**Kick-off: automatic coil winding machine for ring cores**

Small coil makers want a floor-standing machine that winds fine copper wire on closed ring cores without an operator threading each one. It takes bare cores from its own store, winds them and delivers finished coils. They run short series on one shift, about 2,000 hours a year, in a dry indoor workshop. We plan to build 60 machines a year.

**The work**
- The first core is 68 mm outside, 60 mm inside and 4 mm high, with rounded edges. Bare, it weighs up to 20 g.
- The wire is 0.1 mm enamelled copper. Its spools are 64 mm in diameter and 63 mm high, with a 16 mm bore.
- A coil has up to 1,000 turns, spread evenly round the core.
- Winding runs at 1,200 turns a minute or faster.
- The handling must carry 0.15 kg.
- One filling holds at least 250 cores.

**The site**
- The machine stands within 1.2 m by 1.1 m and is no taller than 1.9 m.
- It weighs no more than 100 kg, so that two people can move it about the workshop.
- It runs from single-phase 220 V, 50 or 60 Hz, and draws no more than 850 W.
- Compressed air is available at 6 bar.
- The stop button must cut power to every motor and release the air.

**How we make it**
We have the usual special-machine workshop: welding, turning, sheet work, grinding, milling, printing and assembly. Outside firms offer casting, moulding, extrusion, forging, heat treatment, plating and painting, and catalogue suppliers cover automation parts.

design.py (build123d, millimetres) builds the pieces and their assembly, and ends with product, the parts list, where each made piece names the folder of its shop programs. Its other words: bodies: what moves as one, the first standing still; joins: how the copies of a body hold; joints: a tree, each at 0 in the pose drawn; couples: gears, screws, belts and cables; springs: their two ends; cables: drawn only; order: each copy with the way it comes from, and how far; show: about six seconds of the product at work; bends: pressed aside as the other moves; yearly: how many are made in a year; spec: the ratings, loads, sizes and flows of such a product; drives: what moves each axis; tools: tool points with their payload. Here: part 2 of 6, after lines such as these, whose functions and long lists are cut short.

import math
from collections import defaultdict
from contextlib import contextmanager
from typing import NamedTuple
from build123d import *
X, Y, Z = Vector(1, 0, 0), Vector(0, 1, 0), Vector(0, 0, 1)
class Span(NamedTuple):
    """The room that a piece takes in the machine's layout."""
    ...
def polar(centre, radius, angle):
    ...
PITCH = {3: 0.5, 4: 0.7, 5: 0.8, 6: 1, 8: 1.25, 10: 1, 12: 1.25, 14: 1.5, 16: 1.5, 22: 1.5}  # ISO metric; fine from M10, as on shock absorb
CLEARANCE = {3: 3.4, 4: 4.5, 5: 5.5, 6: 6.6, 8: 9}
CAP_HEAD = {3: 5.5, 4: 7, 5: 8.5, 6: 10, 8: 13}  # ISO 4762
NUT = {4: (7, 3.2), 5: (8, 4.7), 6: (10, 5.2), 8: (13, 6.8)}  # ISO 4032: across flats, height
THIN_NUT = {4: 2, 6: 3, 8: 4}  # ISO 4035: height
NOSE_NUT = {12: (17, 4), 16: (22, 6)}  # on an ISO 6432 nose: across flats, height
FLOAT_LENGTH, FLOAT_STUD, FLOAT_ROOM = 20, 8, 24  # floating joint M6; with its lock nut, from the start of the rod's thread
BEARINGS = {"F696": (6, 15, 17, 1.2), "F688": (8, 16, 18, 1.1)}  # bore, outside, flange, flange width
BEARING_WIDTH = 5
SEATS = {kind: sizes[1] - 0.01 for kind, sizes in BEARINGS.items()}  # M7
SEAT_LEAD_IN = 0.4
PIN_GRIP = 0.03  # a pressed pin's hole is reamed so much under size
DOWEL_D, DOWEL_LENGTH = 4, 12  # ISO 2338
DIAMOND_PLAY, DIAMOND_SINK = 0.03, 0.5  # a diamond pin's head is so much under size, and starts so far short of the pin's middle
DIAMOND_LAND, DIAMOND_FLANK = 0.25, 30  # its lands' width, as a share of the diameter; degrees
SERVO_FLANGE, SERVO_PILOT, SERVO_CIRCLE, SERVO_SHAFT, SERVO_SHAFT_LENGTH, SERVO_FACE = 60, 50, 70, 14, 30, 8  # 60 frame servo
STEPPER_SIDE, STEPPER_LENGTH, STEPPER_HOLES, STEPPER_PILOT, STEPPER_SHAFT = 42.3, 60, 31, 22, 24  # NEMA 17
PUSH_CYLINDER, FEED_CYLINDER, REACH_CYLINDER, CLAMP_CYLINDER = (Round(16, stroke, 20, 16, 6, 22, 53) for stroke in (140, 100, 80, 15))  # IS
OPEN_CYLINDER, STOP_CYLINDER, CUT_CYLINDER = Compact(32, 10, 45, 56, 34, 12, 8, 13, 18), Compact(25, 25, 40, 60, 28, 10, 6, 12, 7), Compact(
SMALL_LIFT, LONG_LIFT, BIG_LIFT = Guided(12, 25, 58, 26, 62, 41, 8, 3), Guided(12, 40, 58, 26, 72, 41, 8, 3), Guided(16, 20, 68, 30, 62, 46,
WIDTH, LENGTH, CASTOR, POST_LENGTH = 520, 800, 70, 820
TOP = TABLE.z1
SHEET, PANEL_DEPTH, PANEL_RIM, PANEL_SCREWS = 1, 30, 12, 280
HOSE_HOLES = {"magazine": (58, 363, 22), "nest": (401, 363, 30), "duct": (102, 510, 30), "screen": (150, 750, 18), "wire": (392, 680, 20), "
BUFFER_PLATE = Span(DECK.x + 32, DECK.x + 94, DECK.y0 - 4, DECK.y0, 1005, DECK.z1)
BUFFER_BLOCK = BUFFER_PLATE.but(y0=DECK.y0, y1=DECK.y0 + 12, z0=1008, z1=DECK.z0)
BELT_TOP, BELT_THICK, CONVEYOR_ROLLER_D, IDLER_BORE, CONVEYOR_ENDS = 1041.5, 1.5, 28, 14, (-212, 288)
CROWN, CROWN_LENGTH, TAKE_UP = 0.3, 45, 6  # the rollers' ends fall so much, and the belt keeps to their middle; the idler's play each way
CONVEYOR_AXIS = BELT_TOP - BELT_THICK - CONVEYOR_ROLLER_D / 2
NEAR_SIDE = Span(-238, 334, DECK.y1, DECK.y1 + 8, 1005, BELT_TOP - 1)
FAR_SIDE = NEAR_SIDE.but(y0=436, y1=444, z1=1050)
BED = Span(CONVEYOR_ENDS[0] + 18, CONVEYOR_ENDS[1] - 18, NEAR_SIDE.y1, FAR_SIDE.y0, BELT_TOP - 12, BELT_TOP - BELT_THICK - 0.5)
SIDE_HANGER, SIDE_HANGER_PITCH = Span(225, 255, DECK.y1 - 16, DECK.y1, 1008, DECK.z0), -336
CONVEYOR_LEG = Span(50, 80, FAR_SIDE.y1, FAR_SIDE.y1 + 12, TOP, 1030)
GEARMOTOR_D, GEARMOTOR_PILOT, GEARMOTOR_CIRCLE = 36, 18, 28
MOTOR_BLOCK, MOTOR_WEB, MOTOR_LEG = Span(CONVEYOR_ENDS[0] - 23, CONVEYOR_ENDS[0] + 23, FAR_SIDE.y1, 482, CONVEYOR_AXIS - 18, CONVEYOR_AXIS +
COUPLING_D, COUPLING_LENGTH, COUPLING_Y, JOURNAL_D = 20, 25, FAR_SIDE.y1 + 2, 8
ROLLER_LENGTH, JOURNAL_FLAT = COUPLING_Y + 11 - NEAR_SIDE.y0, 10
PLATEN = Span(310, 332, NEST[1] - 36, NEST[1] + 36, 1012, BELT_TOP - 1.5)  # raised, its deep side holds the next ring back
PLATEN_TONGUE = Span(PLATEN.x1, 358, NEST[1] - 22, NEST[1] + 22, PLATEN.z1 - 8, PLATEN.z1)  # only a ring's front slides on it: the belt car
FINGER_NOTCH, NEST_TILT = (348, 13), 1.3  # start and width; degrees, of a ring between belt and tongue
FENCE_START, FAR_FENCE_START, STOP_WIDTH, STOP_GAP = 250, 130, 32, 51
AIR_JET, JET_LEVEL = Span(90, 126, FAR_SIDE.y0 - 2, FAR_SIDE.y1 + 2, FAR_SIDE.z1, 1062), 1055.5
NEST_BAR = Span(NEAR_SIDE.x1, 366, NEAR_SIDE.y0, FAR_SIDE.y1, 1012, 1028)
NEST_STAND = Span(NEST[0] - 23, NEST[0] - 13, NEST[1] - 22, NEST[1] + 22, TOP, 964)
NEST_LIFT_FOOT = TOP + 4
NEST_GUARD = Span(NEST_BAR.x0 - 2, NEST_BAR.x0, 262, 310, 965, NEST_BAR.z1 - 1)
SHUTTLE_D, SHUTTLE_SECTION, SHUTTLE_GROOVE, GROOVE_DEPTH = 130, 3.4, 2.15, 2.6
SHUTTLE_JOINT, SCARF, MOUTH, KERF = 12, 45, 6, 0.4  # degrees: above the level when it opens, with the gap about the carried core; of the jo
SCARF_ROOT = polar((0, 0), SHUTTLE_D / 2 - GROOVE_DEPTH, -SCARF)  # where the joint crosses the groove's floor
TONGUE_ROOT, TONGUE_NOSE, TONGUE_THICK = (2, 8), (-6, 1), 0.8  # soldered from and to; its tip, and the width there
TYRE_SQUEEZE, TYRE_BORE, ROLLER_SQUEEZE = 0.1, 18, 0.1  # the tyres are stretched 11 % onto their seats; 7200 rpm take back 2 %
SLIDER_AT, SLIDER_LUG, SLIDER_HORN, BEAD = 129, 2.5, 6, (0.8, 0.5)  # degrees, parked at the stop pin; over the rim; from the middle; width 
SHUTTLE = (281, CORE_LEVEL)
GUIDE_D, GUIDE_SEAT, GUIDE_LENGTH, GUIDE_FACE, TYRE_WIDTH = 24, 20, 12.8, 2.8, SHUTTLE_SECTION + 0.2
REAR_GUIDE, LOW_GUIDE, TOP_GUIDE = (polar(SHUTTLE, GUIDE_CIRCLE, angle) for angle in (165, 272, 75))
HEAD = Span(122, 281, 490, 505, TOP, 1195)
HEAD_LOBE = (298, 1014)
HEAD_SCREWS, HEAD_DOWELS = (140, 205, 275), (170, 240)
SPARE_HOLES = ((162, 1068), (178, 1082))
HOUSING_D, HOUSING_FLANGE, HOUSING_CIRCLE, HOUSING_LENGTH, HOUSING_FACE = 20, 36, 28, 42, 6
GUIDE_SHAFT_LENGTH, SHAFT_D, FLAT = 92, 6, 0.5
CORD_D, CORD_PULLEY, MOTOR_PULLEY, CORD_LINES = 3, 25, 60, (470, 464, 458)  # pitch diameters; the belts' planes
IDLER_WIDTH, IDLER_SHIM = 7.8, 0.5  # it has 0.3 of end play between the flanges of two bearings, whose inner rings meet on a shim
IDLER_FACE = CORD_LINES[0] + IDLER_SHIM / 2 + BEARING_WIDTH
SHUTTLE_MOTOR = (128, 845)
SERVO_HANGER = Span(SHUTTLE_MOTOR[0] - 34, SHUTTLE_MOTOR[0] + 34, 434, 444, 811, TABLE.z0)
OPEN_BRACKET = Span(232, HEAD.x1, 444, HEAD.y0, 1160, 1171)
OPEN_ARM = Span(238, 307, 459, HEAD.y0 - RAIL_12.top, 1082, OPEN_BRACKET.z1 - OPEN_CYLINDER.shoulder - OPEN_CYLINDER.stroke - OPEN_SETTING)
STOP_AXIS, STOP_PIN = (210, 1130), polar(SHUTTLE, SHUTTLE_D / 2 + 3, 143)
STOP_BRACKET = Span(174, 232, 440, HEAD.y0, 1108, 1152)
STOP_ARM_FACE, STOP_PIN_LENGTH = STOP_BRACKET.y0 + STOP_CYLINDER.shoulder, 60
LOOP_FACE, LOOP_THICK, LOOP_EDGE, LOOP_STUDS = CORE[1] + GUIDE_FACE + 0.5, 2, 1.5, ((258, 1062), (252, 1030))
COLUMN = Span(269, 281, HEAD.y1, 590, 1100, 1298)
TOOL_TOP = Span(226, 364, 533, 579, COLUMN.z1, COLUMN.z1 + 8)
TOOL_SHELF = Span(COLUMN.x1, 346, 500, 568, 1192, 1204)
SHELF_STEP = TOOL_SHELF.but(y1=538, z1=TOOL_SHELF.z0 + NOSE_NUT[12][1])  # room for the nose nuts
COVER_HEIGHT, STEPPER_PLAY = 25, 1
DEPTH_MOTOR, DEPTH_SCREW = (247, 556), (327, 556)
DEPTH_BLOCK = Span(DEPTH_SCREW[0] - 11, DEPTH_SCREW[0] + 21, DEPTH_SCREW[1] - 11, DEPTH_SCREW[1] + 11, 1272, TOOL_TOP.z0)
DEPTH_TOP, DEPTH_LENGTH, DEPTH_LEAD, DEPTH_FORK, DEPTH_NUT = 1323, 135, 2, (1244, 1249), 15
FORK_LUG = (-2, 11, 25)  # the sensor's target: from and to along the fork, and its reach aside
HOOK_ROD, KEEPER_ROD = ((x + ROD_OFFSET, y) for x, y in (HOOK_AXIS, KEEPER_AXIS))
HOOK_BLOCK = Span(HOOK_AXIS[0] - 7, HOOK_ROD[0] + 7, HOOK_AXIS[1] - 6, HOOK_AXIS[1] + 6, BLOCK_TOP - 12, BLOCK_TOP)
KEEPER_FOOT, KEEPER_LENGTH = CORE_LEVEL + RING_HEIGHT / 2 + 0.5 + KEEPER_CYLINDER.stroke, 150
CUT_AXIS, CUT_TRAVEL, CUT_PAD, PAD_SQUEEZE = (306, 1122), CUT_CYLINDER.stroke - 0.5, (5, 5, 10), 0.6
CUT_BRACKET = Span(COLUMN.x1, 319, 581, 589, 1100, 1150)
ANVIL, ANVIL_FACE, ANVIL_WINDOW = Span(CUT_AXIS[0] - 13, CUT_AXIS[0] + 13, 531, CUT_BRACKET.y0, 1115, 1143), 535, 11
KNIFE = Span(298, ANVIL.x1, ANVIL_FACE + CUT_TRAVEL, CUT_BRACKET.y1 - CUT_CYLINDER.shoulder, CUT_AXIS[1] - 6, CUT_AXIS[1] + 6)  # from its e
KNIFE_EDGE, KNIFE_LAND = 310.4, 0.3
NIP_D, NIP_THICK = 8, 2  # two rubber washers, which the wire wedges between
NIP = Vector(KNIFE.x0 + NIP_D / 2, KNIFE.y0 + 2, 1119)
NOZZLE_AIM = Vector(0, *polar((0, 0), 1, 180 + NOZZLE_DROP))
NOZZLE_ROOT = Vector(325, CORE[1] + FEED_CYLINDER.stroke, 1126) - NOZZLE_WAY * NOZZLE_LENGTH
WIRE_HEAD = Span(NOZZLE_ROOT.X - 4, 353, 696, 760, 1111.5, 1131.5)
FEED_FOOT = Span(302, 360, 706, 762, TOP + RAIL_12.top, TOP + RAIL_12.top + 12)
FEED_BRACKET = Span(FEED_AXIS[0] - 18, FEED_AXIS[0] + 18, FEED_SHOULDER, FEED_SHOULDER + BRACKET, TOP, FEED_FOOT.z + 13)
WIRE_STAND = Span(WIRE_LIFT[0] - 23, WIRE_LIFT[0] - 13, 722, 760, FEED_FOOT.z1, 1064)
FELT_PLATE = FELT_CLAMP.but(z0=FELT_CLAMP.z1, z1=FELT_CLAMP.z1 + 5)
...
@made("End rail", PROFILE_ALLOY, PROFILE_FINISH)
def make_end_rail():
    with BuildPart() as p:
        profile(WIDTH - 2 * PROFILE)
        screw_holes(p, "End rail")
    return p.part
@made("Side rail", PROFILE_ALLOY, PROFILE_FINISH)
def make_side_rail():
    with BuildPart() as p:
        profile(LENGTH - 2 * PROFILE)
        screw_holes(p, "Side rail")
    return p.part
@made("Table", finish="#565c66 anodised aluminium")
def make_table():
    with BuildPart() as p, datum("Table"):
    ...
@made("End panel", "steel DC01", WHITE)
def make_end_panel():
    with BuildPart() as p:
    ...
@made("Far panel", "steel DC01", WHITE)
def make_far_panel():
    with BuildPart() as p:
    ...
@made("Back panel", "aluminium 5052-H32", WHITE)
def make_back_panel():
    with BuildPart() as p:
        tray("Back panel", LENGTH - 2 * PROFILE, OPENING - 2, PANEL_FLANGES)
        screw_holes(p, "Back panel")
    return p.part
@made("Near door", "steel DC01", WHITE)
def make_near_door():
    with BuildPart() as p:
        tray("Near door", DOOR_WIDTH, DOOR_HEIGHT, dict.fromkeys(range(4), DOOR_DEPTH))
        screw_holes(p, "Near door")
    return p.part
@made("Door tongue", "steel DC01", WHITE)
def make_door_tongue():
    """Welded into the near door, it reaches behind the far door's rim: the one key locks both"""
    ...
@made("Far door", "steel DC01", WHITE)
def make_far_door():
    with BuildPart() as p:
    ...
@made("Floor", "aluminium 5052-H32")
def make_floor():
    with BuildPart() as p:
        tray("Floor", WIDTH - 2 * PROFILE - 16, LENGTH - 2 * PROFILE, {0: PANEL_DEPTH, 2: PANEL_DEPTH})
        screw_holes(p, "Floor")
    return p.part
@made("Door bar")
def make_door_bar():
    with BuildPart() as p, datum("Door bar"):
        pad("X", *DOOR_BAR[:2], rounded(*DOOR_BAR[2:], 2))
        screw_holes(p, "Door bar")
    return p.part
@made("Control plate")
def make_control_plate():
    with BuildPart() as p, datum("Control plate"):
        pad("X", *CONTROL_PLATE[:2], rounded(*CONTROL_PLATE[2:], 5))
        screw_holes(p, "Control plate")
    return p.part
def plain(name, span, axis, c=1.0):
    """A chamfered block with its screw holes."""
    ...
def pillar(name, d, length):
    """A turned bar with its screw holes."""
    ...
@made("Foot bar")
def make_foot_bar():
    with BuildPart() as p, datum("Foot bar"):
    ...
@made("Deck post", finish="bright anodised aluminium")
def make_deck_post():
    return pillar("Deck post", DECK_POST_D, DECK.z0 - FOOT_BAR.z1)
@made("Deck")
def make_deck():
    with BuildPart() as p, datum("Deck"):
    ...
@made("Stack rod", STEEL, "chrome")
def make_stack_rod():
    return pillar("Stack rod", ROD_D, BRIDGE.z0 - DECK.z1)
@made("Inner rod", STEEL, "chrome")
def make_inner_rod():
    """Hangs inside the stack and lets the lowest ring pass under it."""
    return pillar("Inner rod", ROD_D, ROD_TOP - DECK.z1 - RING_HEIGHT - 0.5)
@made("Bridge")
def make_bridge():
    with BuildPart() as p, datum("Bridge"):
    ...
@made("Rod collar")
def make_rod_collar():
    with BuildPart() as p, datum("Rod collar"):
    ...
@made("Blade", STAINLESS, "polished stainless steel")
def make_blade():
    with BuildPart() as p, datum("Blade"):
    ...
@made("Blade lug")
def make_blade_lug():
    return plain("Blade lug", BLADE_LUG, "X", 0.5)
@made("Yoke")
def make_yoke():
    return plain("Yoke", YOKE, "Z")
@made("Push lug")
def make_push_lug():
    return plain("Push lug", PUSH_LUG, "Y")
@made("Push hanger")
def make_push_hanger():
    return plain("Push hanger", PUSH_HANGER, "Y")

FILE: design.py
@made("Buffer plate", STAINLESS, "stainless steel")
def make_buffer_plate():
    with BuildPart() as p, datum("Buffer plate"):
        pad("Y", BUFFER_PLATE.y0, BUFFER_PLATE.y1, rounded(*BUFFER_PLATE[:2], *BUFFER_PLATE[4:], 4))
        screw_holes(p, "Buffer plate")
    return p.part


@made("Buffer block")
def make_buffer_block():
    return plain("Buffer block", BUFFER_BLOCK, "Y")


# ================================================================ Conveyor and nest pieces
def idler_slot(side):
    """The idler's screws clamp in these slots, to tension the belt."""
    pad("Y", side.y0, side.y1, slot((CONVEYOR_ENDS[1], CONVEYOR_AXIS), CLEARANCE[5] + 2 * TAKE_UP, CLEARANCE[5]), Mode.SUBTRACT)


@made("Near side")
def make_near_side():
    s = NEAR_SIDE
    with BuildPart() as p, datum("Near side"):
        pad("Y", s.y0, s.y1, [(s.x0, s.z0, 3), (s.x1, s.z0), (s.x1, BELT_TOP + 1), (FENCE_START, BELT_TOP + 1), (FENCE_START - 8, s.z1), (s.x0, s.z1, 3)])
        bearing_seat("F688", (CONVEYOR_ENDS[0], s.y0, CONVEYOR_AXIS), Y, s.dy)
        idler_slot(s)
        screw_holes(p, "Near side")
    return p.part


@made("Far side")
def make_far_side():
    with BuildPart() as p, datum("Far side"):
        plate(FAR_SIDE, "Y")
        bearing_seat("F688", (CONVEYOR_ENDS[0], FAR_SIDE.y0, CONVEYOR_AXIS), Y, FAR_SIDE.dy)
        idler_slot(FAR_SIDE)
        screw_holes(p, "Far side")
    return p.part


@made("Motor block")
def make_motor_block():
    """Bridges the coupling, and carries the gear motor"""
    b, web = MOTOR_BLOCK, MOTOR_BLOCK.y1 - MOTOR_WEB
    with BuildPart() as p, datum("Motor block"):
        plate(b, "Y")
        block(b.but(x0=b.x0 + MOTOR_LEG, x1=b.x1 - MOTOR_LEG, y1=web), Mode.SUBTRACT)
        bore((b.x, web, b.z), Y, GEARMOTOR_PILOT + 0.1, MOTOR_WEB)
        screw_holes(p, "Motor block")
    return p.part


@made("Belt bed")
def make_belt_bed():
    with BuildPart() as p, datum("Belt bed"):
        plate(BED, "Z")
        for x in (BED.x - 112, BED.x + 112):
            for k in range(-2, 3):
                pad("Z", BED.z0, BED.z1, slot((x, BED.y + 30 * k), 190, 22), Mode.SUBTRACT)
        screw_holes(p, "Belt bed")
    return p.part


def crowned(start, end):
    """A conveyor roller's face, as corners (r, z)."""
    r = CONVEYOR_ROLLER_D / 2
    return [(r - CROWN - 0.5, start), (r - CROWN, start + 0.5), (r, start + CROWN_LENGTH), (r, end - CROWN_LENGTH), (r - CROWN, end - 0.5), (r - CROWN - 0.5, end)]


@made("Drive roller")
def make_drive_roller():
    """Runs in a bearing at each end; the gear motor only turns it."""
    r, end, lip = JOURNAL_D / 2, ROLLER_LENGTH, BEARINGS["F688"][3]
    near, far = NEAR_SIDE.dy + lip, FAR_SIDE.y0 - NEAR_SIDE.y0 - lip
    with BuildPart() as p:
        turned([(0, 0), (r - 0.5, 0), (r, 0.5), (r, near), (r + 1, near), (r + 1, near + 1.4), *crowned(near + 1.4, far - 1.4), (r + 1, far - 1.4), (r + 1, far), (r, far), (r, end - 0.5), (r - 0.5, end), (0, end)])
        block(Span(r - FLAT, JOURNAL_D, -r, r, end - JOURNAL_FLAT, end), Mode.SUBTRACT)
    return p.part


@made("Idler roller")
def make_idler_roller():
    seat, c, end = SEATS["F688"] / 2, SEAT_LEAD_IN, BED.dy - 4
    with BuildPart() as p:
        turned([(seat, c), (seat + c, 0), *crowned(0, end), (seat + c, end), (seat, end - c), (seat, end - 5), (IDLER_BORE / 2, end - 5), (IDLER_BORE / 2, 5), (seat, 5)])
    return p.part


SHAFTING, GROUND = "hardened shaft steel", "ground steel"


@made("Idler axle", SHAFTING, GROUND)
def make_idler_axle():
    return pillar("Idler axle", 8, BED.dy)


@made("Side hanger")
def make_side_hanger():
    return plain("Side hanger", SIDE_HANGER, "Y")


@made("Conveyor leg")
def make_conveyor_leg():
    return plain("Conveyor leg", CONVEYOR_LEG, "Y")


BRUSHED = "#7d6c60 stainless steel"


@made("Near fence", STAINLESS, BRUSHED)
def make_near_fence():
    with BuildPart() as p:
        folded("Near fence", 1.5, [(0, 0, 2), (48, 0, 2), (48, 63), (3, 12)], {2: 17})
        screw_holes(p, "Near fence")
    return p.part


@made("Far fence", STAINLESS, BRUSHED)
def make_far_fence():
    with BuildPart() as p:
        folded("Far fence", 1.5, [(0, 0, 2), (160, 0, 2), (160, 56), (12, 14), (0, 8, 2)], {2: 8.5})
        screw_holes(p, "Far fence")
    return p.part


@made("Air jet")
def make_air_jet():
    """Blows across the belt, and dusts the rings as they pass."""
    with BuildPart() as p, datum("Air jet"):
        plate(AIR_JET, "Z")
        screw_holes(p, "Air jet")
        bore((AIR_JET.x, AIR_JET.y0, JET_LEVEL), Y, 2, AIR_JET.dy / 2)
    return p.part


@made("Nest bar", finish="#7d6c60 anodised aluminium")
def make_nest_bar():
    return plain("Nest bar", NEST_BAR, "Z")


@made("Nest stop", STAINLESS, BRUSHED)
def make_nest_stop():
    with BuildPart() as p:
        folded("Nest stop", 2, [(0, -STOP_WIDTH / 2), (16, -STOP_WIDTH / 2, 2), (16, STOP_WIDTH / 2, 2), (0, STOP_WIDTH / 2)], {3: 28})
        screw_holes(p, "Nest stop")
    return p.part


@made("Nest guard", STAINLESS, "#b9a39b stainless steel")
def make_nest_guard():
    with BuildPart() as p, datum("Nest guard"):
        pad("X", *NEST_GUARD[:2], rounded(*NEST_GUARD[2:], 6))
        screw_holes(p, "Nest guard")
    return p.part


@made("Nest stand")
def make_nest_stand():
    return plain("Nest stand", NEST_STAND, "X")


@made("Platen post", STAINLESS, "stainless steel")
def make_platen_post():
    return pillar("Platen post", 10, PLATEN.z0 - NEST_LIFT_FOOT - SMALL_LIFT.top)


@made("Platen", finish="#27304a anodised aluminium")
def make_platen():
    t, (start, width) = PLATEN_TONGUE, FINGER_NOTCH
    half = [(PLATEN.x1 - 3, PLATEN.dy / 2 - 4), (PLATEN.x1, PLATEN.dy / 2 - 4), (t.x0, t.dy / 2, 5.5), (t.x1, t.dy / 2, 3), (t.x1, width / 2, 1), (start, width / 2, 3.2)]
    with BuildPart() as p, datum("Platen"):
        plate(PLATEN, "Z", 2)
        pad("Z", t.z0, t.z1, [(x, t.y + side * y, *radius) for side in (-1, 1) for x, y, *radius in half[::-side]])
        screw_holes(p, "Platen")
    return p.part


# ================================================================ Head pieces
@made("Head plate", finish="#a9aaa6 anodised aluminium")
def make_head_plate():
    h, (lobe_x, lobe_z) = HEAD, HEAD_LOBE
    with BuildPart() as p, datum("Head plate"):
        pad("Y", h.y0, h.y1, [(h.x0, h.z0), (lobe_x, h.z0), (lobe_x, lobe_z, 4), (h.x1, lobe_z + 17, 12), (h.x1, h.z1), (h.x0, h.z1)])
        for x, z in (REAR_GUIDE, LOW_GUIDE):
            bore((x, h.y0, z), Y, HOUSING_D + 0.1, h.dy)
        bore((STOP_PIN[0], h.y0, STOP_PIN[1]), Y, 4.2, h.dy)
        for x, z in SPARE_HOLES:
            bore((x, h.y0, z), Y, 5, h.dy)
        for x in HEAD_DOWELS:
            blind((x, h.y, h.z0), Z, 6 - PIN_GRIP, 12)
        screw_holes(p, "Head plate")
    return p.part


@made("Spindle housing")
def make_spindle_housing():
    r = HOUSING_D / 2
    with BuildPart() as p:
        turned([(0, 0), (HOUSING_FLANGE / 2 - 0.5, 0), (HOUSING_FLANGE / 2, 0.5), (HOUSING_FLANGE / 2, HOUSING_FACE), (r, HOUSING_FACE), (r, HOUSING_LENGTH - 0.5), (r - 0.5, HOUSING_LENGTH), (0, HOUSING_LENGTH)])
        bearing_seat("F696", (0, 0, 0), Z, HOUSING_LENGTH)
        screw_holes(p, "Spindle housing")
    return p.part


def shaft(length, flats):
    """Ground rod with flats (from, to) for set screws."""
    bar(SHAFT_D, length, 0.3)
    for z0, z1 in flats:
        block(Span(SHAFT_D / 2 - FLAT, SHAFT_D, -SHAFT_D, SHAFT_D, z0, z1), Mode.SUBTRACT)


@made("Guide shaft", SHAFTING, GROUND)
def make_guide_shaft():
    with BuildPart() as p:
        shaft(GUIDE_SHAFT_LENGTH, FLATS["Guide shaft"])
    return p.part


@made("Guide wheel", "acetal (POM)", "white plastic")
def make_guide_wheel():
    """Flush on the side where the wire sweeps past; the rubber tyre lies between its flanges."""
    rim, seat, half = GUIDE_D / 2 + 1, GUIDE_SEAT / 2, TYRE_WIDTH / 2
    with BuildPart() as p:
        turned([(3, -GUIDE_FACE), (rim - 0.5, -GUIDE_FACE), (rim, 0.5 - GUIDE_FACE), (rim, -half), (seat, -half), (seat, half), (rim, half), (rim, 4.5),
                (9.5, 4.5), (9.5, GUIDE_LENGTH - 1), (4.3, GUIDE_LENGTH - 1), (4.3, GUIDE_LENGTH), (3, GUIDE_LENGTH)])
        screw_holes(p, "Guide wheel")
    return p.part


PULLEY_FACES = {"Guide pulley": HEAD.y0 - HOUSING_FACE - BEARINGS["F696"][3], "Motor pulley": SERVO_HANGER.y1 + 1}
GROOVES = {"Guide pulley": (CORD_PULLEY - CORD_D, [PULLEY_FACES["Guide pulley"] - y for y in CORD_LINES]), "Belt idler": (CORD_PULLEY - CORD_D, [IDLER_WIDTH / 2]),
           "Motor pulley": (MOTOR_PULLEY - CORD_D, [y - PULLEY_FACES["Motor pulley"] for y in CORD_LINES[1:]])}  # floor diameter, places


def cord_grooves(name):
    """Round grooves 4 wide for the 3 mm belts."""
    floor, places = GROOVES[name][0] / 2, GROOVES[name][1]
    for z in places:
        turned([(floor, z - 2, 1.99), (floor + 8, z - 2), (floor + 8, z + 2), (floor, z + 2, 1.99)], Mode.SUBTRACT)


@made("Guide pulley")
def make_guide_pulley():
    r, end = (CORD_PULLEY + CORD_D) / 2, max(GROOVES["Guide pulley"][1]) + 4
    with BuildPart() as p:
        turned([(3, 0), (4.3, 0), (4.3, 1), (8, 1), (8, 9), (r, 9), (r, end), (3, end)])
        cord_grooves("Guide pulley")
        screw_holes(p, "Guide pulley")
    return p.part


@made("Motor pulley")
def make_motor_pulley():
    r, end = (MOTOR_PULLEY + CORD_D) / 2, max(GROOVES["Motor pulley"][1]) + 4
    with BuildPart() as p:
        turned([(SERVO_SHAFT / 2, 0), (15, 0), (15, 9), (r, 9), (r, end), (SERVO_SHAFT / 2, end)])
        cord_grooves("Motor pulley")
        screw_holes(p, "Motor pulley")
    return p.part

@made("Belt idler")
def make_belt_idler():
    with BuildPart() as p:
        boss((0, 0, 0), Z, CORD_PULLEY + CORD_D, IDLER_WIDTH)
        bearing_seat("F696", (0, 0, 0), Z, IDLER_WIDTH)
        cord_grooves("Belt idler")
    return p.part


@made("Idler sleeve", STAINLESS, "stainless steel")
def make_idler_sleeve():
    with BuildPart() as p:
        tube(8.6, 6.2, 0, ROLLER_BLOCK.y0 - IDLER_FACE)
    return p.part


@made("Shaft collar", STAINLESS, "stainless steel")
def make_shaft_collar():
    with BuildPart() as p:
        turned([(3, 0), (4.3, 0), (4.3, 1), (7, 1), (7, 7.5), (6.5, 8), (3, 8)])
        screw_holes(p, "Shaft collar")
    return p.part


@made("Shuttle", "wear steel 450 HB", "polished steel", flexible=True)
def make_shuttle():
    """The split ring that stores the wire in its groove; the slider hooks under the bead. It is set inward by SHUTTLE_LAP, so its own spring shuts the scarf and keeps it shut.
    As in a piston ring, the set grows as 1 - cos of the angle from the joint, so that it shuts round.
    The scarf's mouth is a V that faces forward: it scoops up the wire, and jams it with 1 N against the felt's 0.3. Drawn round, and open by the saw's kerf"""
    r, half, groove = SHUTTLE_D / 2, SHUTTLE_SECTION / 2, SHUTTLE_GROOVE / 2
    x, upper, lower = SCARF_ROOT[0], SCARF_ROOT[1] + KERF / 2, SCARF_ROOT[1] - KERF / 2
    with BuildPart() as p:
        turned([(r - 2 * half, -half), (r, -half), (r, -groove), (r - GROOVE_DEPTH, -groove), (r - GROOVE_DEPTH, groove), (r, groove),
                (r, half + BEAD[1]), (r - BEAD[0], half + BEAD[1]), (r - BEAD[0], half), (r - 2 * half, half)])
        pad("Z", -3, 3, [(x - 3, lower), (x + 6, lower), polar((x, upper), 6, MOUTH), (x, upper), (x - 3, upper)], Mode.SUBTRACT)
    return p.part


@made("Shuttle tongue", "spring steel", "steel", flexible=True)
def make_shuttle_tongue():
    """Soft-soldered, below the ring's tempering heat, into the groove at the ring's upper end. Its tapered nose slides freely into the lower end's groove,
    brings the ends into line, and lies on that floor so that the scarf cannot slip"""
    (start, end), (tip, width), half = TONGUE_ROOT, TONGUE_NOSE, SHUTTLE_GROOVE / 2
    with BuildPart() as p:
        pad("Z", 0, TONGUE_THICK, [(tip, -width / 2, 0.4), (start, -half), (end, -half, 0.4), (end, half, 0.4), (start, half), (tip, width / 2, 0.4)])
    return p.part


@made("Servo hanger")
def make_servo_hanger():
    with BuildPart() as p, datum("Servo hanger"):
        plate(SERVO_HANGER, "Y")
        bore((SHUTTLE_MOTOR[0], SERVO_HANGER.y0, SHUTTLE_MOTOR[1]), Y, SERVO_PILOT + 0.1, SERVO_HANGER.dy)
        screw_holes(p, "Servo hanger")
    return p.part


@made("Opening bracket")
def make_opening_bracket():
    with BuildPart() as p, datum("Opening bracket"):
        plate(OPEN_BRACKET, "Z")
        bore((OPEN_BRACKET.x, OPEN_BRACKET.y, OPEN_BRACKET.z0), Z, OPEN_CYLINDER.rod + 5, OPEN_BRACKET.dz)
        screw_holes(p, "Opening bracket")
    return p.part


@made("Opening arm", finish="#8d9094 anodised aluminium")
def make_opening_arm():
    a, (x, z), front = OPEN_ARM, TOP_GUIDE, HEAD.y0 - HOUSING_FACE + HOUSING_LENGTH
    with BuildPart() as p, datum("Opening arm"):
        pad("Y", a.y0, a.y1, [(a.x0, a.z0, 2), (a.x1, a.z0, 10), (a.x1, z + 14, 10), (275, z + 14, 9), (275, a.z1, 2), (a.x0, a.z1, 2)])
        boss((x, a.y1, z), Y, HOUSING_D + 2, front - a.y1)
        bearing_seat("F696", (x, a.y0, z), Y, front - a.y0)
        screw_holes(p, "Opening arm")
    return p.part


@made("Stop bracket")
def make_stop_bracket():
    b = STOP_BRACKET
    with BuildPart() as p, datum("Stop bracket"):
        pad("Z", b.z0, b.z1, [(b.x0, b.y0, 2), (b.x1, b.y0, 2), (b.x1, b.y0 + 8, 2), (b.x0 + 12, b.y0 + 8, 8.5), (b.x0 + 12, b.y1), (b.x0, b.y1)])
        bore((STOP_AXIS[0], b.y0, STOP_AXIS[1]), Y, STOP_CYLINDER.rod + 2, 16)
        screw_holes(p, "Stop bracket")
    return p.part


@made("Stop arm")
def make_stop_arm():
    axis, pin = Vector(STOP_AXIS), Vector(STOP_PIN)
    with BuildPart() as p, datum("Stop arm"):
        pad("Y", STOP_ARM_FACE, STOP_ARM_FACE + 10, slot((axis + pin) / 2, (pin - axis).length + 14, 14, math.degrees(math.atan2(pin.Y - axis.Y, pin.X - axis.X))))
        bore((pin.X, STOP_ARM_FACE, pin.Y), Y, 4 - PIN_GRIP, 10)
        screw_holes(p, "Stop arm")
    return p.part


@made("Loop stud", STAINLESS, "stainless steel")
def make_loop_stud():
    return pillar("Loop stud", 8, LOOP_FACE - HEAD.y1)


@made("Loop plate", STAINLESS, "polished stainless steel")
def make_loop_plate():
    """The wire rides over this plate's rounded edge, bent 16 degrees at most; it covers the guide wheels and leaves room for the core"""
    x, z = SHUTTLE
    with BuildPart() as p, datum("Loop plate"):
        boss((x, LOOP_FACE, z), Y, SHUTTLE_D - 2 * SHUTTLE_SECTION - 1.2, LOOP_THICK)
        pad("Y", LOOP_FACE, LOOP_FACE + LOOP_THICK, [(x - 12, z - 22, 8), (x + 18, z - 34, 8), (x + 18, z - 70), (x + 70, z - 70), (x + 70, z + 70), (x + 28, z + 70), (x + 28, z + 36, 8), (x - 12, z + 28, 8)], Mode.SUBTRACT)
        fillet([edge for edge in p.edges().filter_by(Axis.Y) if abs(edge.center().Z) > 50], 4)
        fillet(p.faces().sort_by(Axis.Y)[-1].edges(), LOOP_EDGE)
        screw_holes(p, "Loop plate")
    return p.part


# ================================================================ Wire tool pieces
@made("Column")
def make_column():
    c, shelf = COLUMN, TOOL_SHELF.z1
    with BuildPart() as p, datum("Column"):
        pad("X", c.x0, c.x1, [(c.y0, 1135), (566, 1135, 6), (566, c.z0, 2), (c.y1, c.z0, 2), (c.y1, shelf), (576, shelf + 14, 12), (576, c.z1), (538, c.z1), (538, shelf, 6), (c.y0, shelf, 2)])
        screw_holes(p, "Column")
    return p.part


@made("Tool shelf")
def make_tool_shelf():
    with BuildPart() as p, datum("Tool shelf"):
        plate(TOOL_SHELF, "Z")
        block(SHELF_STEP, Mode.SUBTRACT)
        for (x, y), d in ((HOOK_ROD, 4.2), (KEEPER_ROD, 4.2), (DEPTH_SCREW, 8.4)):
            bore((x, y, TOOL_SHELF.z0), Z, d, TOOL_SHELF.dz)
        screw_holes(p, "Tool shelf")
    return p.part


@made("Tool top")
def make_tool_top():
    t = TOOL_TOP
    with BuildPart() as p, datum("Tool top"):
        pad("Z", t.z0, t.z1, rounded(*t[:4], 2))
        pad("Z", t.z0, t.z1, slot(DEPTH_MOTOR, STEPPER_PILOT + 0.2 + 2 * STEPPER_PLAY, STEPPER_PILOT + 0.2), Mode.SUBTRACT)
        bore((*DEPTH_SCREW, t.z0), Z, 19, t.dz)
        screw_holes(p, "Tool top")
    return p.part


@made("Belt cover", "aluminium 5052-H32", "#b5b8ba anodised aluminium")
def make_belt_cover():
    with BuildPart() as p:
        tray("Belt cover", TOOL_TOP.dx, TOOL_TOP.dy, dict.fromkeys(range(4), COVER_HEIGHT))
        screw_holes(p, "Belt cover")
    return p.part


@made("Depth block")
def make_depth_block():
    with BuildPart() as p, datum("Depth block"):
        plate(DEPTH_BLOCK, "Z")
        bearing_seat("F696", (*DEPTH_SCREW, DEPTH_BLOCK.z0), Z, DEPTH_BLOCK.dz)
        screw_holes(p, "Depth block")
    return p.part


@made("Depth fork", finish=DARK)
def make_depth_fork():
    """The hook's collar lands on this arm, and the hook's rod keeps it from turning. Its side lug works the home sensor"""
    reach, (start, end, side) = (Vector(HOOK_ROD) - Vector(DEPTH_SCREW)).length, FORK_LUG
    lug = [(start, -7, 4.5), (start, -side, 4), (end, -side, 4), (end, -7, 4.5)]
    with BuildPart() as p:
        pad("Z", 0, DEPTH_FORK[1] - DEPTH_FORK[0], [(-11, -7, 4), *lug, (reach + 5, -5, 4), (reach + 5, 5, 4), (11, 7), (-11, 7, 4)])
        bore((0, 0, 0), Z, 8.6, 10)
        bore((reach, 0, 0), Z, 4.4, 10)
        screw_holes(p, "Depth fork")
    return p.part


@made("Rod block", finish="#77797c anodised aluminium")
def make_rod_block():
    with BuildPart() as p, datum("Rod block"):
        plate(HOOK_BLOCK, "Z")
        bore((*HOOK_ROD, HOOK_BLOCK.z0), Z, 4.1, HOOK_BLOCK.dz)
        screw_holes(p, "Rod block")
    return p.part


def bent(name):
    """Rod that starts along x and bends toward y."""
    d, radius, moves = BENT[name]
    point, heading = (0, 0), 0
    with BuildLine() as path:
        for straight, angle in moves:
            point = tuple(Line(point, polar(point, straight, heading)) @ 1)[:2]
            if angle:
                centre = polar(point, radius, heading + 90)
                point, heading = tuple(CenterArc(centre, radius, heading - 90, angle) @ 1)[:2], heading + angle
    with BuildSketch(Plane.YZ) as section:
        Circle(d / 2)
    sweep(section.sketch, path.wire())


@made("Hook", STAINLESS, "#55524e stainless steel")
def make_hook():
    with BuildPart() as p:
        bent("Hook")
    return p.part


@made("Keeper rod", STAINLESS, "stainless steel")
def make_keeper_rod():
    """Comes down to 0.5 over the core's rim, and keeps the core in the rollers while the hook pulls."""
    with BuildPart() as p:
        bar(4, KEEPER_LENGTH, 0.3)
    return p.part


@made("Cutter bracket", finish="#8b8377 anodised aluminium")
def make_cutter_bracket():
    with BuildPart() as p, datum("Cutter bracket"):
        plate(CUT_BRACKET, "Y")
        bore((CUT_AXIS[0], CUT_BRACKET.y0, CUT_AXIS[1]), Y, CUT_CYLINDER.rod + 1, CUT_BRACKET.dy)
        screw_holes(p, "Cutter bracket")
    return p.part


@made("Anvil", "tool steel O1", "blackened steel")
def make_anvil():
    """Open below, so that the wire rises into it; its two prongs hold the wire while the knife's washers pass between them"""
    a, roof = ANVIL, KNIFE.z1 + 0.2
    with BuildPart() as p, datum("Anvil"):
        block(a.but(z0=roof))
        for x0, x1 in ((a.x0, NIP.X - ANVIL_WINDOW / 2), (NIP.X + ANVIL_WINDOW / 2, a.x1)):
            block(a.but(x0=x0, x1=x1, y1=ANVIL_FACE))
        screw_holes(p, "Anvil")
    return p.part


@made("Knife", "tool steel O1", "blackened steel")
def make_knife():
    """An upright chisel that slides under the anvil's roof and nips the wire against its face. On the nozzle's side its pad grips the wire's tail. On the shuttle's side its nose carries
    two washers, which take the cut lead back with them to the side of the slider's horn, and let it slip at 0.5 N, a quarter of what breaks it"""
    k, heel, nose = KNIFE, KNIFE.y0 + 7, NIP.Y - NIP_D / 2
    seat = k.y0 + CUT_PAD[1] - PAD_SQUEEZE
    rest = [(KNIFE_EDGE, heel, 2.3), (KNIFE_EDGE, k.y0), (KNIFE_EDGE + KNIFE_LAND, k.y0), (KNIFE_EDGE + 2, seat, 2.2), (k.x1, seat), (k.x1, k.y1), (k.x0, k.y1)]
    with BuildPart() as p, datum("Knife"):
        pad("Z", k.z0, k.z1, [(k.x0, heel), *rest])
        pad("Z", NIP.Z + NIP_THICK, k.z1, [(k.x0, nose, 2.5), (KNIFE_EDGE - 5, nose, 2.5), (KNIFE_EDGE - 5, heel, 2.3), *rest])
        screw_holes(p, "Knife")
    return p.part


@made("Feed foot")
def make_feed_foot():
    return plain("Feed foot", FEED_FOOT, "Z")


@made("Feed bracket")
def make_feed_bracket():
    return plain("Feed bracket", FEED_BRACKET, "Y")


@made("Wire stand")
def make_wire_stand():
    return plain("Wire stand", WIRE_STAND, "X")


@made("Wire head")
def make_wire_head():
    h, up = WIRE_HEAD, NOZZLE_AIM.cross(X)
    lug = lambda along, over: tuple(NOZZLE_ROOT + NOZZLE_AIM * along + up * over)[1:]
    with BuildPart() as p, Locations(h.place.inverse()):
        pad("X", h.x0, h.x1, [lug(12, (h.z0 - NOZZLE_ROOT.Z - 12 * NOZZLE_AIM.Z) / up.Z), (h.y1, h.z0), (h.y1, h.z1), (*lug(0, (h.z1 - NOZZLE_ROOT.Z) / up.Z), 4.2), (*lug(0, 5), 2), (*lug(12, 5), 2)])
        bore(NOZZLE_ROOT + NOZZLE_AIM * 14, -NOZZLE_AIM, 3.1, 15)
        screw_holes(p, "Wire head")
    return p.part


@made("Felt plate", "brass C360", "brass")
def make_felt_plate():
    """Its stud bears on the felt, and sets the wire's drag to 0.3 N."""
    with BuildPart() as p, Locations(FELT_PLATE.place.inverse()):
        plate(FELT_PLATE, "Z")
        screw_holes(p, "Felt plate")
    return p.part


@made("Spool spindle")
def make_spool_spindle():
    return pillar("Spool spindle", SPOOL_BORE - 0.2, SPINDLE_LENGTH)


@made("Eyelet arm")
def make_eyelet_arm():
    a = EYELET_ARM
    with BuildPart() as p, datum("Eyelet arm"):
        pad("Z", a.z0, a.z1, [(a.x0, a.y0, 2), (a.x1, a.y0, 9), (a.x1, a.y1, 9), (a.x0, a.y1, 2)])
        bore((*SPOOL, a.z0), Z, EYELET_D + 0.2, a.dz)
        screw_holes(p, "Eyelet arm")
    return p.part


@made("Guide arm")
def make_guide_arm():
    a = GUIDE_ARM
    with BuildPart() as p, datum("Guide arm"):
        pad("X", a.x0, a.x1, [(a.y0, a.z0 - 30, 2), (a.y0 + 28, a.z0 - 30, 2), (a.y0 + 28, a.z0, 9), (a.y1, a.z0, 2), (a.y1, a.z1, 2), (a.y0, a.z1, 2)])
        bore((a.x0, GUIDE_ROD_Y, a.z), X, 6.1, a.dx)
        screw_holes(p, "Guide arm")
    return p.part


@made("Wire guide rod", STAINLESS, "#5a534c stainless steel")
def make_wire_guide_rod():
    with BuildPart() as p:
        bent("Wire guide rod")
    return p.part


# ================================================================ Rotator and clamp pieces
@made("Rotator stand")
def make_rotator_stand():
    return plain("Rotator stand", ROTATOR_STAND, "X")


@made("Pitch motor plate", finish="#8d9094 anodised aluminium")
def make_pitch_motor_plate():
    with BuildPart() as p, datum("Pitch motor plate"):
        plate(PITCH_PLATE, "Z")
        pad("Z", PITCH_PLATE.z0, PITCH_PLATE.z1, slot(PITCH_MOTOR, STEPPER_PILOT + 0.2 + 2 * STEPPER_PLAY, STEPPER_PILOT + 0.2, 90), Mode.SUBTRACT)
        screw_holes(p, "Pitch motor plate")
    return p.part


@made("Roller block", finish="#8d9094 anodised aluminium")
def make_roller_block():
    b, s = ROLLER_BLOCK, BLOCK_SEAT
    with BuildPart() as p, datum("Roller block"):
        pad("Z", b.z0, b.z1, [(b.x0, b.y0, 2), (s.x0, b.y0, 9), (s.x0, s.y0, 2), (s.x1, s.y0, 2), (s.x1, s.y1, 2), (376, s.y1, 9), (364, b.y1, 9), (345, b.y1, 9), (b.x0, 512, 9)])
        for x, y in (ROLLER_A, ROLLER_C):
            bearing_seat("F696", (x, y, b.z0), Z, b.dz)
        screw_holes(p, "Roller block")
    return p.part


@made("Roller shaft", SHAFTING, GROUND)
def make_roller_shaft():
    with BuildPart() as p:
        shaft(ROLLER_SHAFT_LENGTH, FLATS["Roller shaft"])
    return p.part


@made("Clamp plate", finish="#27304a anodised aluminium")
def make_clamp_plate():
    with BuildPart() as p, datum("Clamp plate"):
        plate(CLAMP_PLATE, "Y", 2)
        bore((MICROMETER_AXIS[0], CLAMP_PLATE.y0, MICROMETER_AXIS[1]), Y, 9.5, CLAMP_PLATE.dy)
        screw_holes(p, "Clamp plate")
    return p.part


@made("Clamp bed")
def make_clamp_bed():
    return plain("Clamp bed", CLAMP_BED, "Z")


@made("Clamp slide")
def make_clamp_slide():
    s, seat = CLAMP_SLIDE, ARM_SEAT
    with BuildPart() as p, datum("Clamp slide"):
        pad("Z", s.z0, s.z1, [(s.x0, seat.y0), (seat.x1, seat.y0, 6.5), (seat.x1, s.y0), (s.x1, s.y0), (s.x1, s.y1), (s.x0, s.y1)])  # notched for the floating joint
        block(seat)
        with Locations(at((KNOB_AXIS[0], s.y1, KNOB_AXIS[1]), Y)):
            CounterSinkHole(SPRING_POCKET / 2, SPRING_POCKET / 2 + POCKET_LEAD_IN, s.y1 - SPRING_SEAT, 90)
        bore((KNOB_AXIS[0], s.y0, KNOB_AXIS[1]), Y, CLEARANCE[8], s.dy)  # passes the spring's screw, and clears the knob's tip
        screw_holes(p, "Clamp slide")
    return p.part


@made("Clamp arm", finish=DARK)
def make_clamp_arm():
    a = CLAMP_ARM
    with BuildPart() as p, datum("Clamp arm"):
        pad("Z", a.z0, a.z1, [(a.x0, a.y0, 11), (a.x1, a.y0, 2), (a.x1, a.y1, 2), (CLAMP_SLIDE.x0, a.y1), (a.x0, a.y0 + 24, 11)])
        bearing_seat("F696", (*ROLLER_B, a.z0), Z, a.dz)
        screw_holes(p, "Clamp arm")
    return p.part


@made("Pressure knob", "brass C360", "#8a7248 brass", threads=[thread(8, (0, 0, KNOB_THREAD), (0, 0, KNOB_LENGTH))])
def make_pressure_knob():
    """Screws through the clamp plate and so sets the clamp spring."""
    r = KNOB_D / 2
    with BuildPart() as p:
        turned([(0, 0), (r - 1.5, 0), (r, 1.5), (r, 15), (r - 1, 16), (6, 16), (6, KNOB_THREAD - 3), (KNOB_RELIEF / 2, KNOB_THREAD - 3), (KNOB_RELIEF / 2, KNOB_THREAD),
                (4, KNOB_THREAD), (4, KNOB_LENGTH - 0.8), (3.2, KNOB_LENGTH), (0, KNOB_LENGTH)])
        screw_holes(p, "Pressure knob")
    return p.part


@made("Clamp spring", "spring steel", "steel")
def make_clamp_spring():
    with BuildPart() as p:
        tube(SPRING_OD, SPRING_OD - 2 * SPRING_WIRE, 0, SPRING_FITTED)
    return p.part


# ================================================================ Transfer pieces
@made("Beam")
def make_beam():
    return plain("Beam", BEAM, "X", 2)


@made("Beam foot")
def make_beam_foot():
    f, m = BEAM_FOOT, MOTOR_PLATE
    with BuildPart() as p, datum("Beam foot"):
        pad("Y", f.y0, f.y1, [(f.x0, f.z0), (m.x1, f.z0), (m.x1, BEAM_TIE.z0, 5.5), (f.x1, BEAM_TIE.z0), (f.x1, f.z1), (m.x0, f.z1, 2), (m.x0, f.z0 + 12, 5.5), (f.x0, f.z0 + 12, 2)])
        screw_holes(p, "Beam foot")
    return p.part


@made("Motor plate")
def make_motor_plate():
    with BuildPart() as p, datum("Motor plate"):
        plate(MOTOR_PLATE, "X", 2)
        bore((MOTOR_PLATE.x0, TRANSFER_PULLEYS[0], TRANSFER_LEVEL), X, SERVO_PILOT + 0.1, MOTOR_PLATE.dx)
        screw_holes(p, "Motor plate")
    return p.part


@made("Beam spacer", finish="#7d7468 anodised aluminium")
def make_beam_spacer():
    return plain("Beam spacer", BEAM_SPACER, "X")


@made("Beam tie")
def make_beam_tie():
    return plain("Beam tie", BEAM_TIE, "X")


@made("End stop", finish="#4a3b30 anodised aluminium")
def make_end_stop():
    return plain("End stop", END_STOP, "Y")


@made("Carrier")
def make_carrier():
    c, step_x, neck = CARRIER, BELT_ARM.x1 - 5, TRANSFER_BLOCK_Y - CARRIER_NECK
    with BuildPart() as p, datum("Carrier"):
        pad("Z", c.z0, c.z1, [(c.x0, neck, 2), (step_x, neck, 6), (step_x, c.y0, 2), (c.x1, c.y0, 2), (c.x1, LIFT_STAND.y1 + 2, 6), (step_x + 10, c.y1, 6), (c.x0, c.y1, 2)])
        screw_holes(p, "Carrier")
    return p.part


@made("Lift stand")
def make_lift_stand():
    return plain("Lift stand", LIFT_STAND, "Y")


@made("Belt arm")
def make_belt_arm():
    a = BELT_ARM
    with BuildPart() as p, datum("Belt arm"):
        pad("Y", a.y0, a.y1, [(a.x1 - ARM_LEG, a.z0), (a.x1, a.z0), (a.x1, a.z1, 3), (a.x0, a.z1), (a.x0, BELT_BACK), (a.x1 - ARM_LEG, BELT_BACK, 5.5)])
        screw_holes(p, "Belt arm")
    return p.part


@made("Home flag", "steel DC01", "zinc steel")
def make_home_flag():
    with BuildPart() as p, datum("Home flag"):
        pad("X", *HOME_FLAG[:2], rounded(*HOME_FLAG[2:], 1))
        screw_holes(p, "Home flag")
    return p.part


@made("Belt clamp")
def make_belt_clamp():
    """Its grooves take the teeth of the belt's two ends; its corners draw up solid once the belt's back is squeezed by a tenth."""
    c, (width, back), (groove, depth) = BELT_CLAMP, TRANSFER_BELT, TOOTH_GROOVE
    floor, toothed_length = c.z1 - 0.9 * back, (CLAMPED_TEETH - 1) * TOOTH_PITCH + groove
    with BuildPart() as p, datum("Belt clamp"):
        block(c)
        block(c.but(x0=TRANSFER_BELT_X - width / 2 - 0.2, x1=TRANSFER_BELT_X + width / 2 + 0.2, z0=floor), Mode.SUBTRACT)
        block(c.but(y0=c.y - toothed_length / 2, y1=c.y + toothed_length / 2, z0=floor), Mode.SUBTRACT)
        with Locations((c.x, c.y, floor - depth / 2)), GridLocations(0, TOOTH_PITCH, 1, CLAMPED_TEETH):
            Box(c.dx, groove, depth, mode=Mode.SUBTRACT)
        screw_holes(p, "Belt clamp")
    return p.part


@made("Reach base")
def make_reach_base():
    return plain("Reach base", REACH_BASE, "Z", 2)


@made("Reach bracket")
def make_reach_bracket():
    return plain("Reach bracket", REACH_BRACKET, "X")


@made("Reach riser")
def make_reach_riser():
    return plain("Reach riser", REACH_RISER, "Z")


@made("Reach arm")
def make_reach_arm():
    return plain("Reach arm", REACH_ARM, "Z")


@made("Cross bar")
def make_cross_bar():
    b, (y, z) = CROSS_BAR, REACH_AXIS
    with BuildPart() as p, datum("Cross bar"):
        pad("X", b.x0, b.x1, [(b.y0, b.z0), (y - 70, b.z0, 20), (y - 14, z - 10), (y + 40, z - 10), (y + 96, b.z0, 20), (b.y1, b.z0), (b.y1, b.z1), (b.y0, b.z1)])
        bore((b.x0, y, z), X, *NUT_POCKET)
        bore((b.x0, y, z), X, REACH_CYLINDER.rod + 1, b.dx)
        screw_holes(p, "Cross bar")
    return p.part


@made("Gripper pad", finish="#8d9094 anodised aluminium")
def make_gripper_pad():
    return plain("Gripper pad", GRIPPER_PAD, "X")


FINGER = "#74787c anodised aluminium"


@made("Finger holder", finish=FINGER)
def make_finger_holder():
    h = FINGER_HOLDER
    with BuildPart() as p, datum("Finger holder"):
        pad("Y", h.y0, h.y1, [(h.x0, h.z0), (h.x0 + 8, h.z0), (h.x0 + 8, JAW.z1), (h.x1, JAW.z1), (h.x1, JAW.z1 + 5), (h.x0 + 8, JAW.z1 + 5, 2), (h.x0 + 8, h.z1, 1), (h.x0, h.z1, 1)])
        screw_holes(p, "Finger holder")
    return p.part

@made("Upper finger", finish=FINGER)
def make_upper_finger():
    h, toe = FINGER_HOLDER, GRIP_LEVEL + FINGER_GAP / 2
    with BuildPart() as p, datum("Upper finger"):
        pad("Y", h.y0, h.y1, [(FINGER_TIP, toe), (h.x0, toe), (h.x0, h.z1 - 11), (h.x0 - 8, h.z1 - 11, 1), (h.x0 - 8, toe + 7, 2), (FINGER_TIP + 6, toe + 6), (FINGER_TIP, toe + 3)])
        screw_holes(p, "Upper finger")
    return p.part


@made("Lower finger", finish="#c8b08c anodised aluminium")
def make_lower_finger():
    h, toe, jaw = FINGER_HOLDER, GRIP_LEVEL - FINGER_GAP / 2, 2 * GRIP_LEVEL - JAW.z1
    with BuildPart() as p, datum("Lower finger"):
        pad("Y", h.y0, h.y1, [(FINGER_TIP, toe), (FINGER_TIP, toe - 3), (FINGER_TIP + 6, toe - 5), (h.x0, toe - 5, 2), (h.x0, jaw - 5, 2), (h.x1, jaw - 5), (h.x1, jaw), (h.x0 + 7, jaw), (h.x0 + 7, toe, 1)])
        screw_holes(p, "Lower finger")
    return p.part


# ================================================================ Outfeed pieces
@made("Chute", STAINLESS, "stainless steel")
def make_chute():
    """Takes the coil 80 under the gripper, and lets it slide into the tray"""
    with BuildPart() as p:
        tray("Chute", CHUTE_LENGTH, CHUTE_WIDTH, {0: CHUTE_WALL, 2: CHUTE_WALL})
    return p.part


@made("Chute bracket", STAINLESS, "stainless steel")
def make_chute_bracket():
    with BuildPart() as p:
        tray("Chute bracket", CHUTE_BRACKET.dx, CHUTE_BRACKET.dy, {2: CHUTE_BRACKET.dz}, 2)
        screw_holes(p, "Chute bracket")
    return p.part


@made("Coil tray", "aluminium 5052-H32")
def make_coil_tray():
    t = COIL_TRAY
    with BuildPart() as p:
        tray("Coil tray", t.dx, t.dy, {0: TRAY_BACK, 1: t.dz, 2: t.dz, 3: t.dz})
        screw_holes(p, "Coil tray")
    return p.part


# ================================================================ Screen pieces
@made("Screen post", PROFILE_ALLOY, PROFILE_FINISH)
def make_screen_post():
    with BuildPart() as p:
        profile(SCREEN_BOX.z0 - TOP)
        screw_holes(p, "Screen post")
    return p.part


@made("Screen box", "steel DC01", "#c9cdc6 paint")
def make_screen_box():
    b, (wide, high) = SCREEN_BOX, SCREEN_CUT
    with BuildPart() as p:
        tray("Screen box", b.dy, b.dz, dict.fromkeys(range(4), b.dx))
        with datum("Screen box"):
            pad("X", b.x1 - SHEET, b.x1, rounded(SCREEN.y - wide / 2, SCREEN.y + wide / 2, SCREEN.z - high / 2, SCREEN.z + high / 2, 1), Mode.SUBTRACT)
            for z, d in BUTTONS.values():
                bore((b.x1, BUTTONS_Y, z), -X, d + 0.3, SHEET)
            bore((*HOSE_HOLES["screen"][:2], b.z0), Z, HOSE_HOLES["screen"][2], SHEET)
        screw_holes(p, "Screen box")
    return p.part


@made("Screen back", "steel DC01", "#c9cdc6 paint")
def make_screen_back():
    with BuildPart() as p, datum("Screen back"):
        pad("X", SCREEN_BOX.x0 - SHEET, SCREEN_BOX.x0, rounded(*SCREEN_BOX[2:], 2))
        screw_holes(p, "Screen back")
    return p.part


@made("Screen foot")
def make_screen_foot():
    return plain("Screen foot", SCREEN_FOOT, "Z")


@made("Tower block")
def make_tower_block():
    return plain("Tower block", TOWER_BLOCK, "Z")


# ================================================================ Bought parts
BLACK, CREAM, GREY = "black plastic", "#d9d2b6 paint", "#8b8f93 plastic"


def make_fastener(name):
    """ISO 4762, 7380, 10642 and 4026 screws with their hexagon sockets; ISO 4032 and 4035 nuts."""
    kind, d, length = FASTENERS[name]
    r, key = d / 2, {3: 2.5, 4: 3, 5: 4, 6: 5, 8: 6}[d] if kind == "cap" else {3: 2, 4: 2.5, 5: 3, 6: 4, 8: 5}[d] if kind != "set" else d / 2
    with BuildPart() as p:
        if kind in ("nut", "thin"):
            pad("Z", 0, NUT[d][1] if kind == "nut" else THIN_NUT[d], hexagon(NUT[d][0]))
            bore((0, 0, 0), Z, d, d)
        else:
            tip, wide = [(0, -length), (r - 0.1 * d, -length), (r, 0.1 * d - length)], CAP_HEAD[d] / 2
            dome = {3: 2.85, 4: 3.8, 5: 4.75, 6: 5.25, 8: 7}[d]
            head = {"cap": [(r, 0), (wide, 0), (wide, 0.9 * d), (wide - 0.08 * d, d)], "set": [(r, 0)], "flat": [(r, -0.62 * d), (1.12 * d, 0)],
                    "button": [(r, 0), (dome, 0), (dome, 0.08 * d), (0.9 * dome, 0.22 * d), (0.68 * dome, 0.43 * d), (0.4 * d, 0.55 * d)]}[kind]
            top = head[-1][1]
            turned([*tip, *head, (0, top)])
            pad("Z", top - (0.55 if kind == "cap" else 0.4) * d, top, hexagon(key), Mode.SUBTRACT)
    return p.part


for size in (5, 6):
    bought(f"Slot nut M{size}", f"T-slot nut, slot 8, M{size}, with a spring ball that keeps it where it is slid", "mild steel", "zinc steel", 9, threads=[thread(size, (0, 0, 1.2), (0, 0, -6.4), male=False)])


def make_slot_nut(d):
    with BuildPart() as p:
        pad("X", -8, 8, [(-3.9, 1.2), (-3.9, 0), (-6.75, 0), (-6.75, -4), (-4.4, -6.4), (4.4, -6.4), (6.75, -4), (6.75, 0), (3.9, 0), (3.9, 1.2)])
        bore((0, 0, -7), Z, d, 9)
    return p.part


PANEL_NUTS = {6: (10, 2.4, 0.75), 8: (13, 4, 1), 10: (13, 3, 1), 16: (22, 5, 1.5), 22: (28, 6, 1.5)}  # across flats, height, pitch
for size, (across, height, pitch) in PANEL_NUTS.items():
    stuff, finish = ("nylon", "white plastic") if size > 10 else ("steel", "zinc steel")
    bought(f"Back nut M{size}", f"{stuff} back nut M{size} x {pitch}", stuff, finish, 1 if size < 8 else 2, threads=[thread(size, (0, 0, 0), (0, 0, height), False, pitch)])


def make_back_nut(d):
    with BuildPart() as p:
        pad("Z", 0, PANEL_NUTS[d][1], hexagon(PANEL_NUTS[d][0]))
        bore((0, 0, 0), Z, d, 10)
    return p.part


for size, (across, height) in NOSE_NUT.items():
    bought(f"Nose nut M{size}", f"cylinder mounting nut M{size} x {PITCH[size]}", "steel", "zinc steel", size // 2, threads=[thread(size, (0, 0, 0), (0, 0, height), False)])


def make_nose_nut(d):
    with BuildPart() as p:
        pad("Z", 0, NOSE_NUT[d][1], hexagon(NOSE_NUT[d][0]))
        bore((0, 0, 0), Z, d, 10)
    return p.part


@bought("Floating joint", "floating joint M6 for a piston rod, 0.5 offset, 5 degrees", "steel", "blackened steel", 16,
        threads=[thread(6, (0, 0, 0), (0, 0, 13), False), thread(6, (0, 0, FLOAT_LENGTH), (0, 0, FLOAT_LENGTH + FLOAT_STUD))])
def make_floating_joint():  # drawn in one piece
    with BuildPart() as p:
        pad("Z", 0, FLOAT_LENGTH, hexagon(10))
        turned([(0, 7), (6, 7), (7, 8), (7, 16), (6, 17), (3, 17), (3, FLOAT_LENGTH + FLOAT_STUD), (0, FLOAT_LENGTH + FLOAT_STUD)])
        bore((0, 0, 0), Z, 6, 13)
    return p.part


def make_rounded_ring(outside, inside, height, edge):
    with BuildPart() as p:
        turned(rounded(inside / 2, outside / 2, 0, height, edge))
    return p.part


def make_ring(outside, inside, height):
    with BuildPart() as p:
        tube(outside, inside, 0, height)
    return p.part


def make_hook_collar():
    with BuildPart() as p:
        tube(10, 4, 0, 5)
        screw_holes(p, "Hook collar")
    return p.part


def make_knife_pad():
    with BuildPart() as p:
        Box(*CUT_PAD)
    return p.part


def make_tray_foam():
    with BuildPart() as p:
        Box(COIL_TRAY.dx - 6, COIL_TRAY.dy - 6, TRAY_FOAM)
    return p.part


def make_pin(d, length):
    with BuildPart() as p:
        bar(d, length, 0.1 * d)
    return p.part


def make_diamond_pin(d, length):
    """The round shank is pressed in. The head is relieved along x, the line to its dowel, and bears on two lands across that line."""
    r, head, land, c, shank = d / 2, (d - DIAMOND_PLAY) / 2, DIAMOND_LAND * d / 2, 0.1 * d, length / 2 - DIAMOND_SINK
    rise = math.sqrt(head**2 - land**2)
    corner = land + rise * math.tan(math.radians(DIAMOND_FLANK))
    with BuildPart() as p:
        turned([(0, 0), (r - c, 0), (r, c), (r, shank), (head, shank), (head, length - c), (head - c, length), (0, length)])
        for k in (-1, 1):
            pad("Z", shank, length, [(k * corner, 0), (k * land, rise), (k * d, d), (k * d, -d), (k * land, -rise)], Mode.SUBTRACT)
    return p.part


bought("Diamond pin", "hardened diamond locating pin 4 x 12, shank m6, head 3.97 with 1 mm lands", "bearing steel", GROUND, 1)
bought("Head diamond pin", "hardened diamond locating pin 6 x 20, shank m6, head 5.97 with 1.5 mm lands", "bearing steel", GROUND, 3.6)
PIECES.update({"Head dowel": {"bought": "ISO2338 6x20"}, "Dowel": {"bought": f"ISO2338 {DOWEL_D}x{DOWEL_LENGTH}"}})
bought("Spring washer", "plain washer 5.3 x 12 x 1, NF E 25-514 series M", "mild steel", "zinc steel", 0.7)
bought("Stop pin", "hardened dowel pin 4 x 60", "bearing steel", GROUND, 6)
bought("Shim", "shim washer 6 x 8.6 x 0.5", "spring steel", "steel", 0.1)
bought("Cover spacer", "spacer sleeve 6 x 3.2 x 24", "aluminium", "aluminium", 1.3)
bought("Guide tyre", f"square-section rubber ring {TYRE_BORE} x 2.1 x 3.8, 70 Shore A", "rubber NBR", "black rubber", 0.6)  # drawn with its free bore, and its outside as stretched on
bought("Nip washer", "rubber washer 8 x 3.2 x 2 with rounded edges, 70 Shore A", "rubber NBR", "black rubber", 0.1)
bought("Tray foam", "self-adhesive foam pad 184 x 84 x 10", "foam", "#2b2b2d foam", 5)
bought("Knife pad", "rubber pad 5 x 5 x 10, 50 Shore A", "rubber NBR", "black rubber", 0.3)
bought("Hook collar", "set collar 4 x 10 x 5 for an M3 set screw", "stainless steel", "stainless steel", 2.5)
bought("Nozzle", "carbide wire nozzle 3 x 66, bore 0.6", "tungsten carbide", "#3b3b3d steel", 5)
bought("Ring core", "ring core 68 x 60 x 4 with rounded edges, the work", "PA6", "#aab0ad plastic", 6, prop=True)
for kind, (d, outside, *_) in BEARINGS.items():
    bought(f"{kind} outer ring", f"flanged ball bearing {kind}ZZ {d} x {outside} x 5", "bearing steel", "steel", 3.4)
    bought(f"{kind} inner ring", f"flanged ball bearing {kind}ZZ {d} x {outside} x 5", "bearing steel", "steel", 1.2)


def make_bearing_outer(kind):
    d, outside, flange, lip = BEARINGS[kind]
    with BuildPart() as p:
        turned([(d / 2 + 1.5, lip - BEARING_WIDTH), (outside / 2, lip - BEARING_WIDTH), (outside / 2, 0), (flange / 2, 0), (flange / 2, lip), (d / 2 + 1.5, lip)])
    return p.part


def make_bearing_inner(kind):
    d, *_, lip = BEARINGS[kind]
    with BuildPart() as p:
        tube(d + 2.9, d, lip - BEARING_WIDTH, lip)
    return p.part


# ---- Cabinet fittings
CASTOR_NAME = "levelling castor 40 mm, stem M8, 50 kg"


@bought("Castor frame", CASTOR_NAME, "die-cast aluminium", CREAM, 220, threads=[thread(8, (0, 0, CASTOR), (0, 0, CASTOR + 12))])
def make_castor_frame():
    with BuildPart() as p:
        turned([(0, 42), (6, 42), (6, 12), (26, 12), (29, 16), (29, 28), (24, 56), (24, 64), (21, 66), (21, CASTOR), (4, CASTOR), (4, CASTOR + 12), (0, CASTOR + 12)])
        pad("Y", -17, 17, [(8, 14), (26, 16), (33, 11, 5), (44, 14, 5), (42, 46, 3), (22, 63), (8, 63)])
        boss((36, -11, 23), Y, 46, 22, Mode.SUBTRACT)
        boss((36, -18, 23), Y, 6, 36)
        for side in (-1, 1):  # windows for the levelling wheel
            block(Span(-18, 2, *sorted((side * 17, side * 30)), 30, 42), Mode.SUBTRACT)
    return p.part


@bought("Castor wheel", CASTOR_NAME, "PA6", BLACK, 30)
def make_castor_wheel():
    with BuildPart() as p:
        turned([(3.05, -10), (21, -10, 3), (21, 10, 3), (3.05, 10)])
    return p.part


@bought("Castor foot", CASTOR_NAME, "rubber", "black rubber", 50)
def make_castor_foot():
    with BuildPart() as p:
        turned([(0, 0), (20, 0), (20, 6), (17, 9), (6, 9), (6, 42), (0, 42)])
    return p.part


HINGE_NAME = "zinc profile hinge 66 x 52"
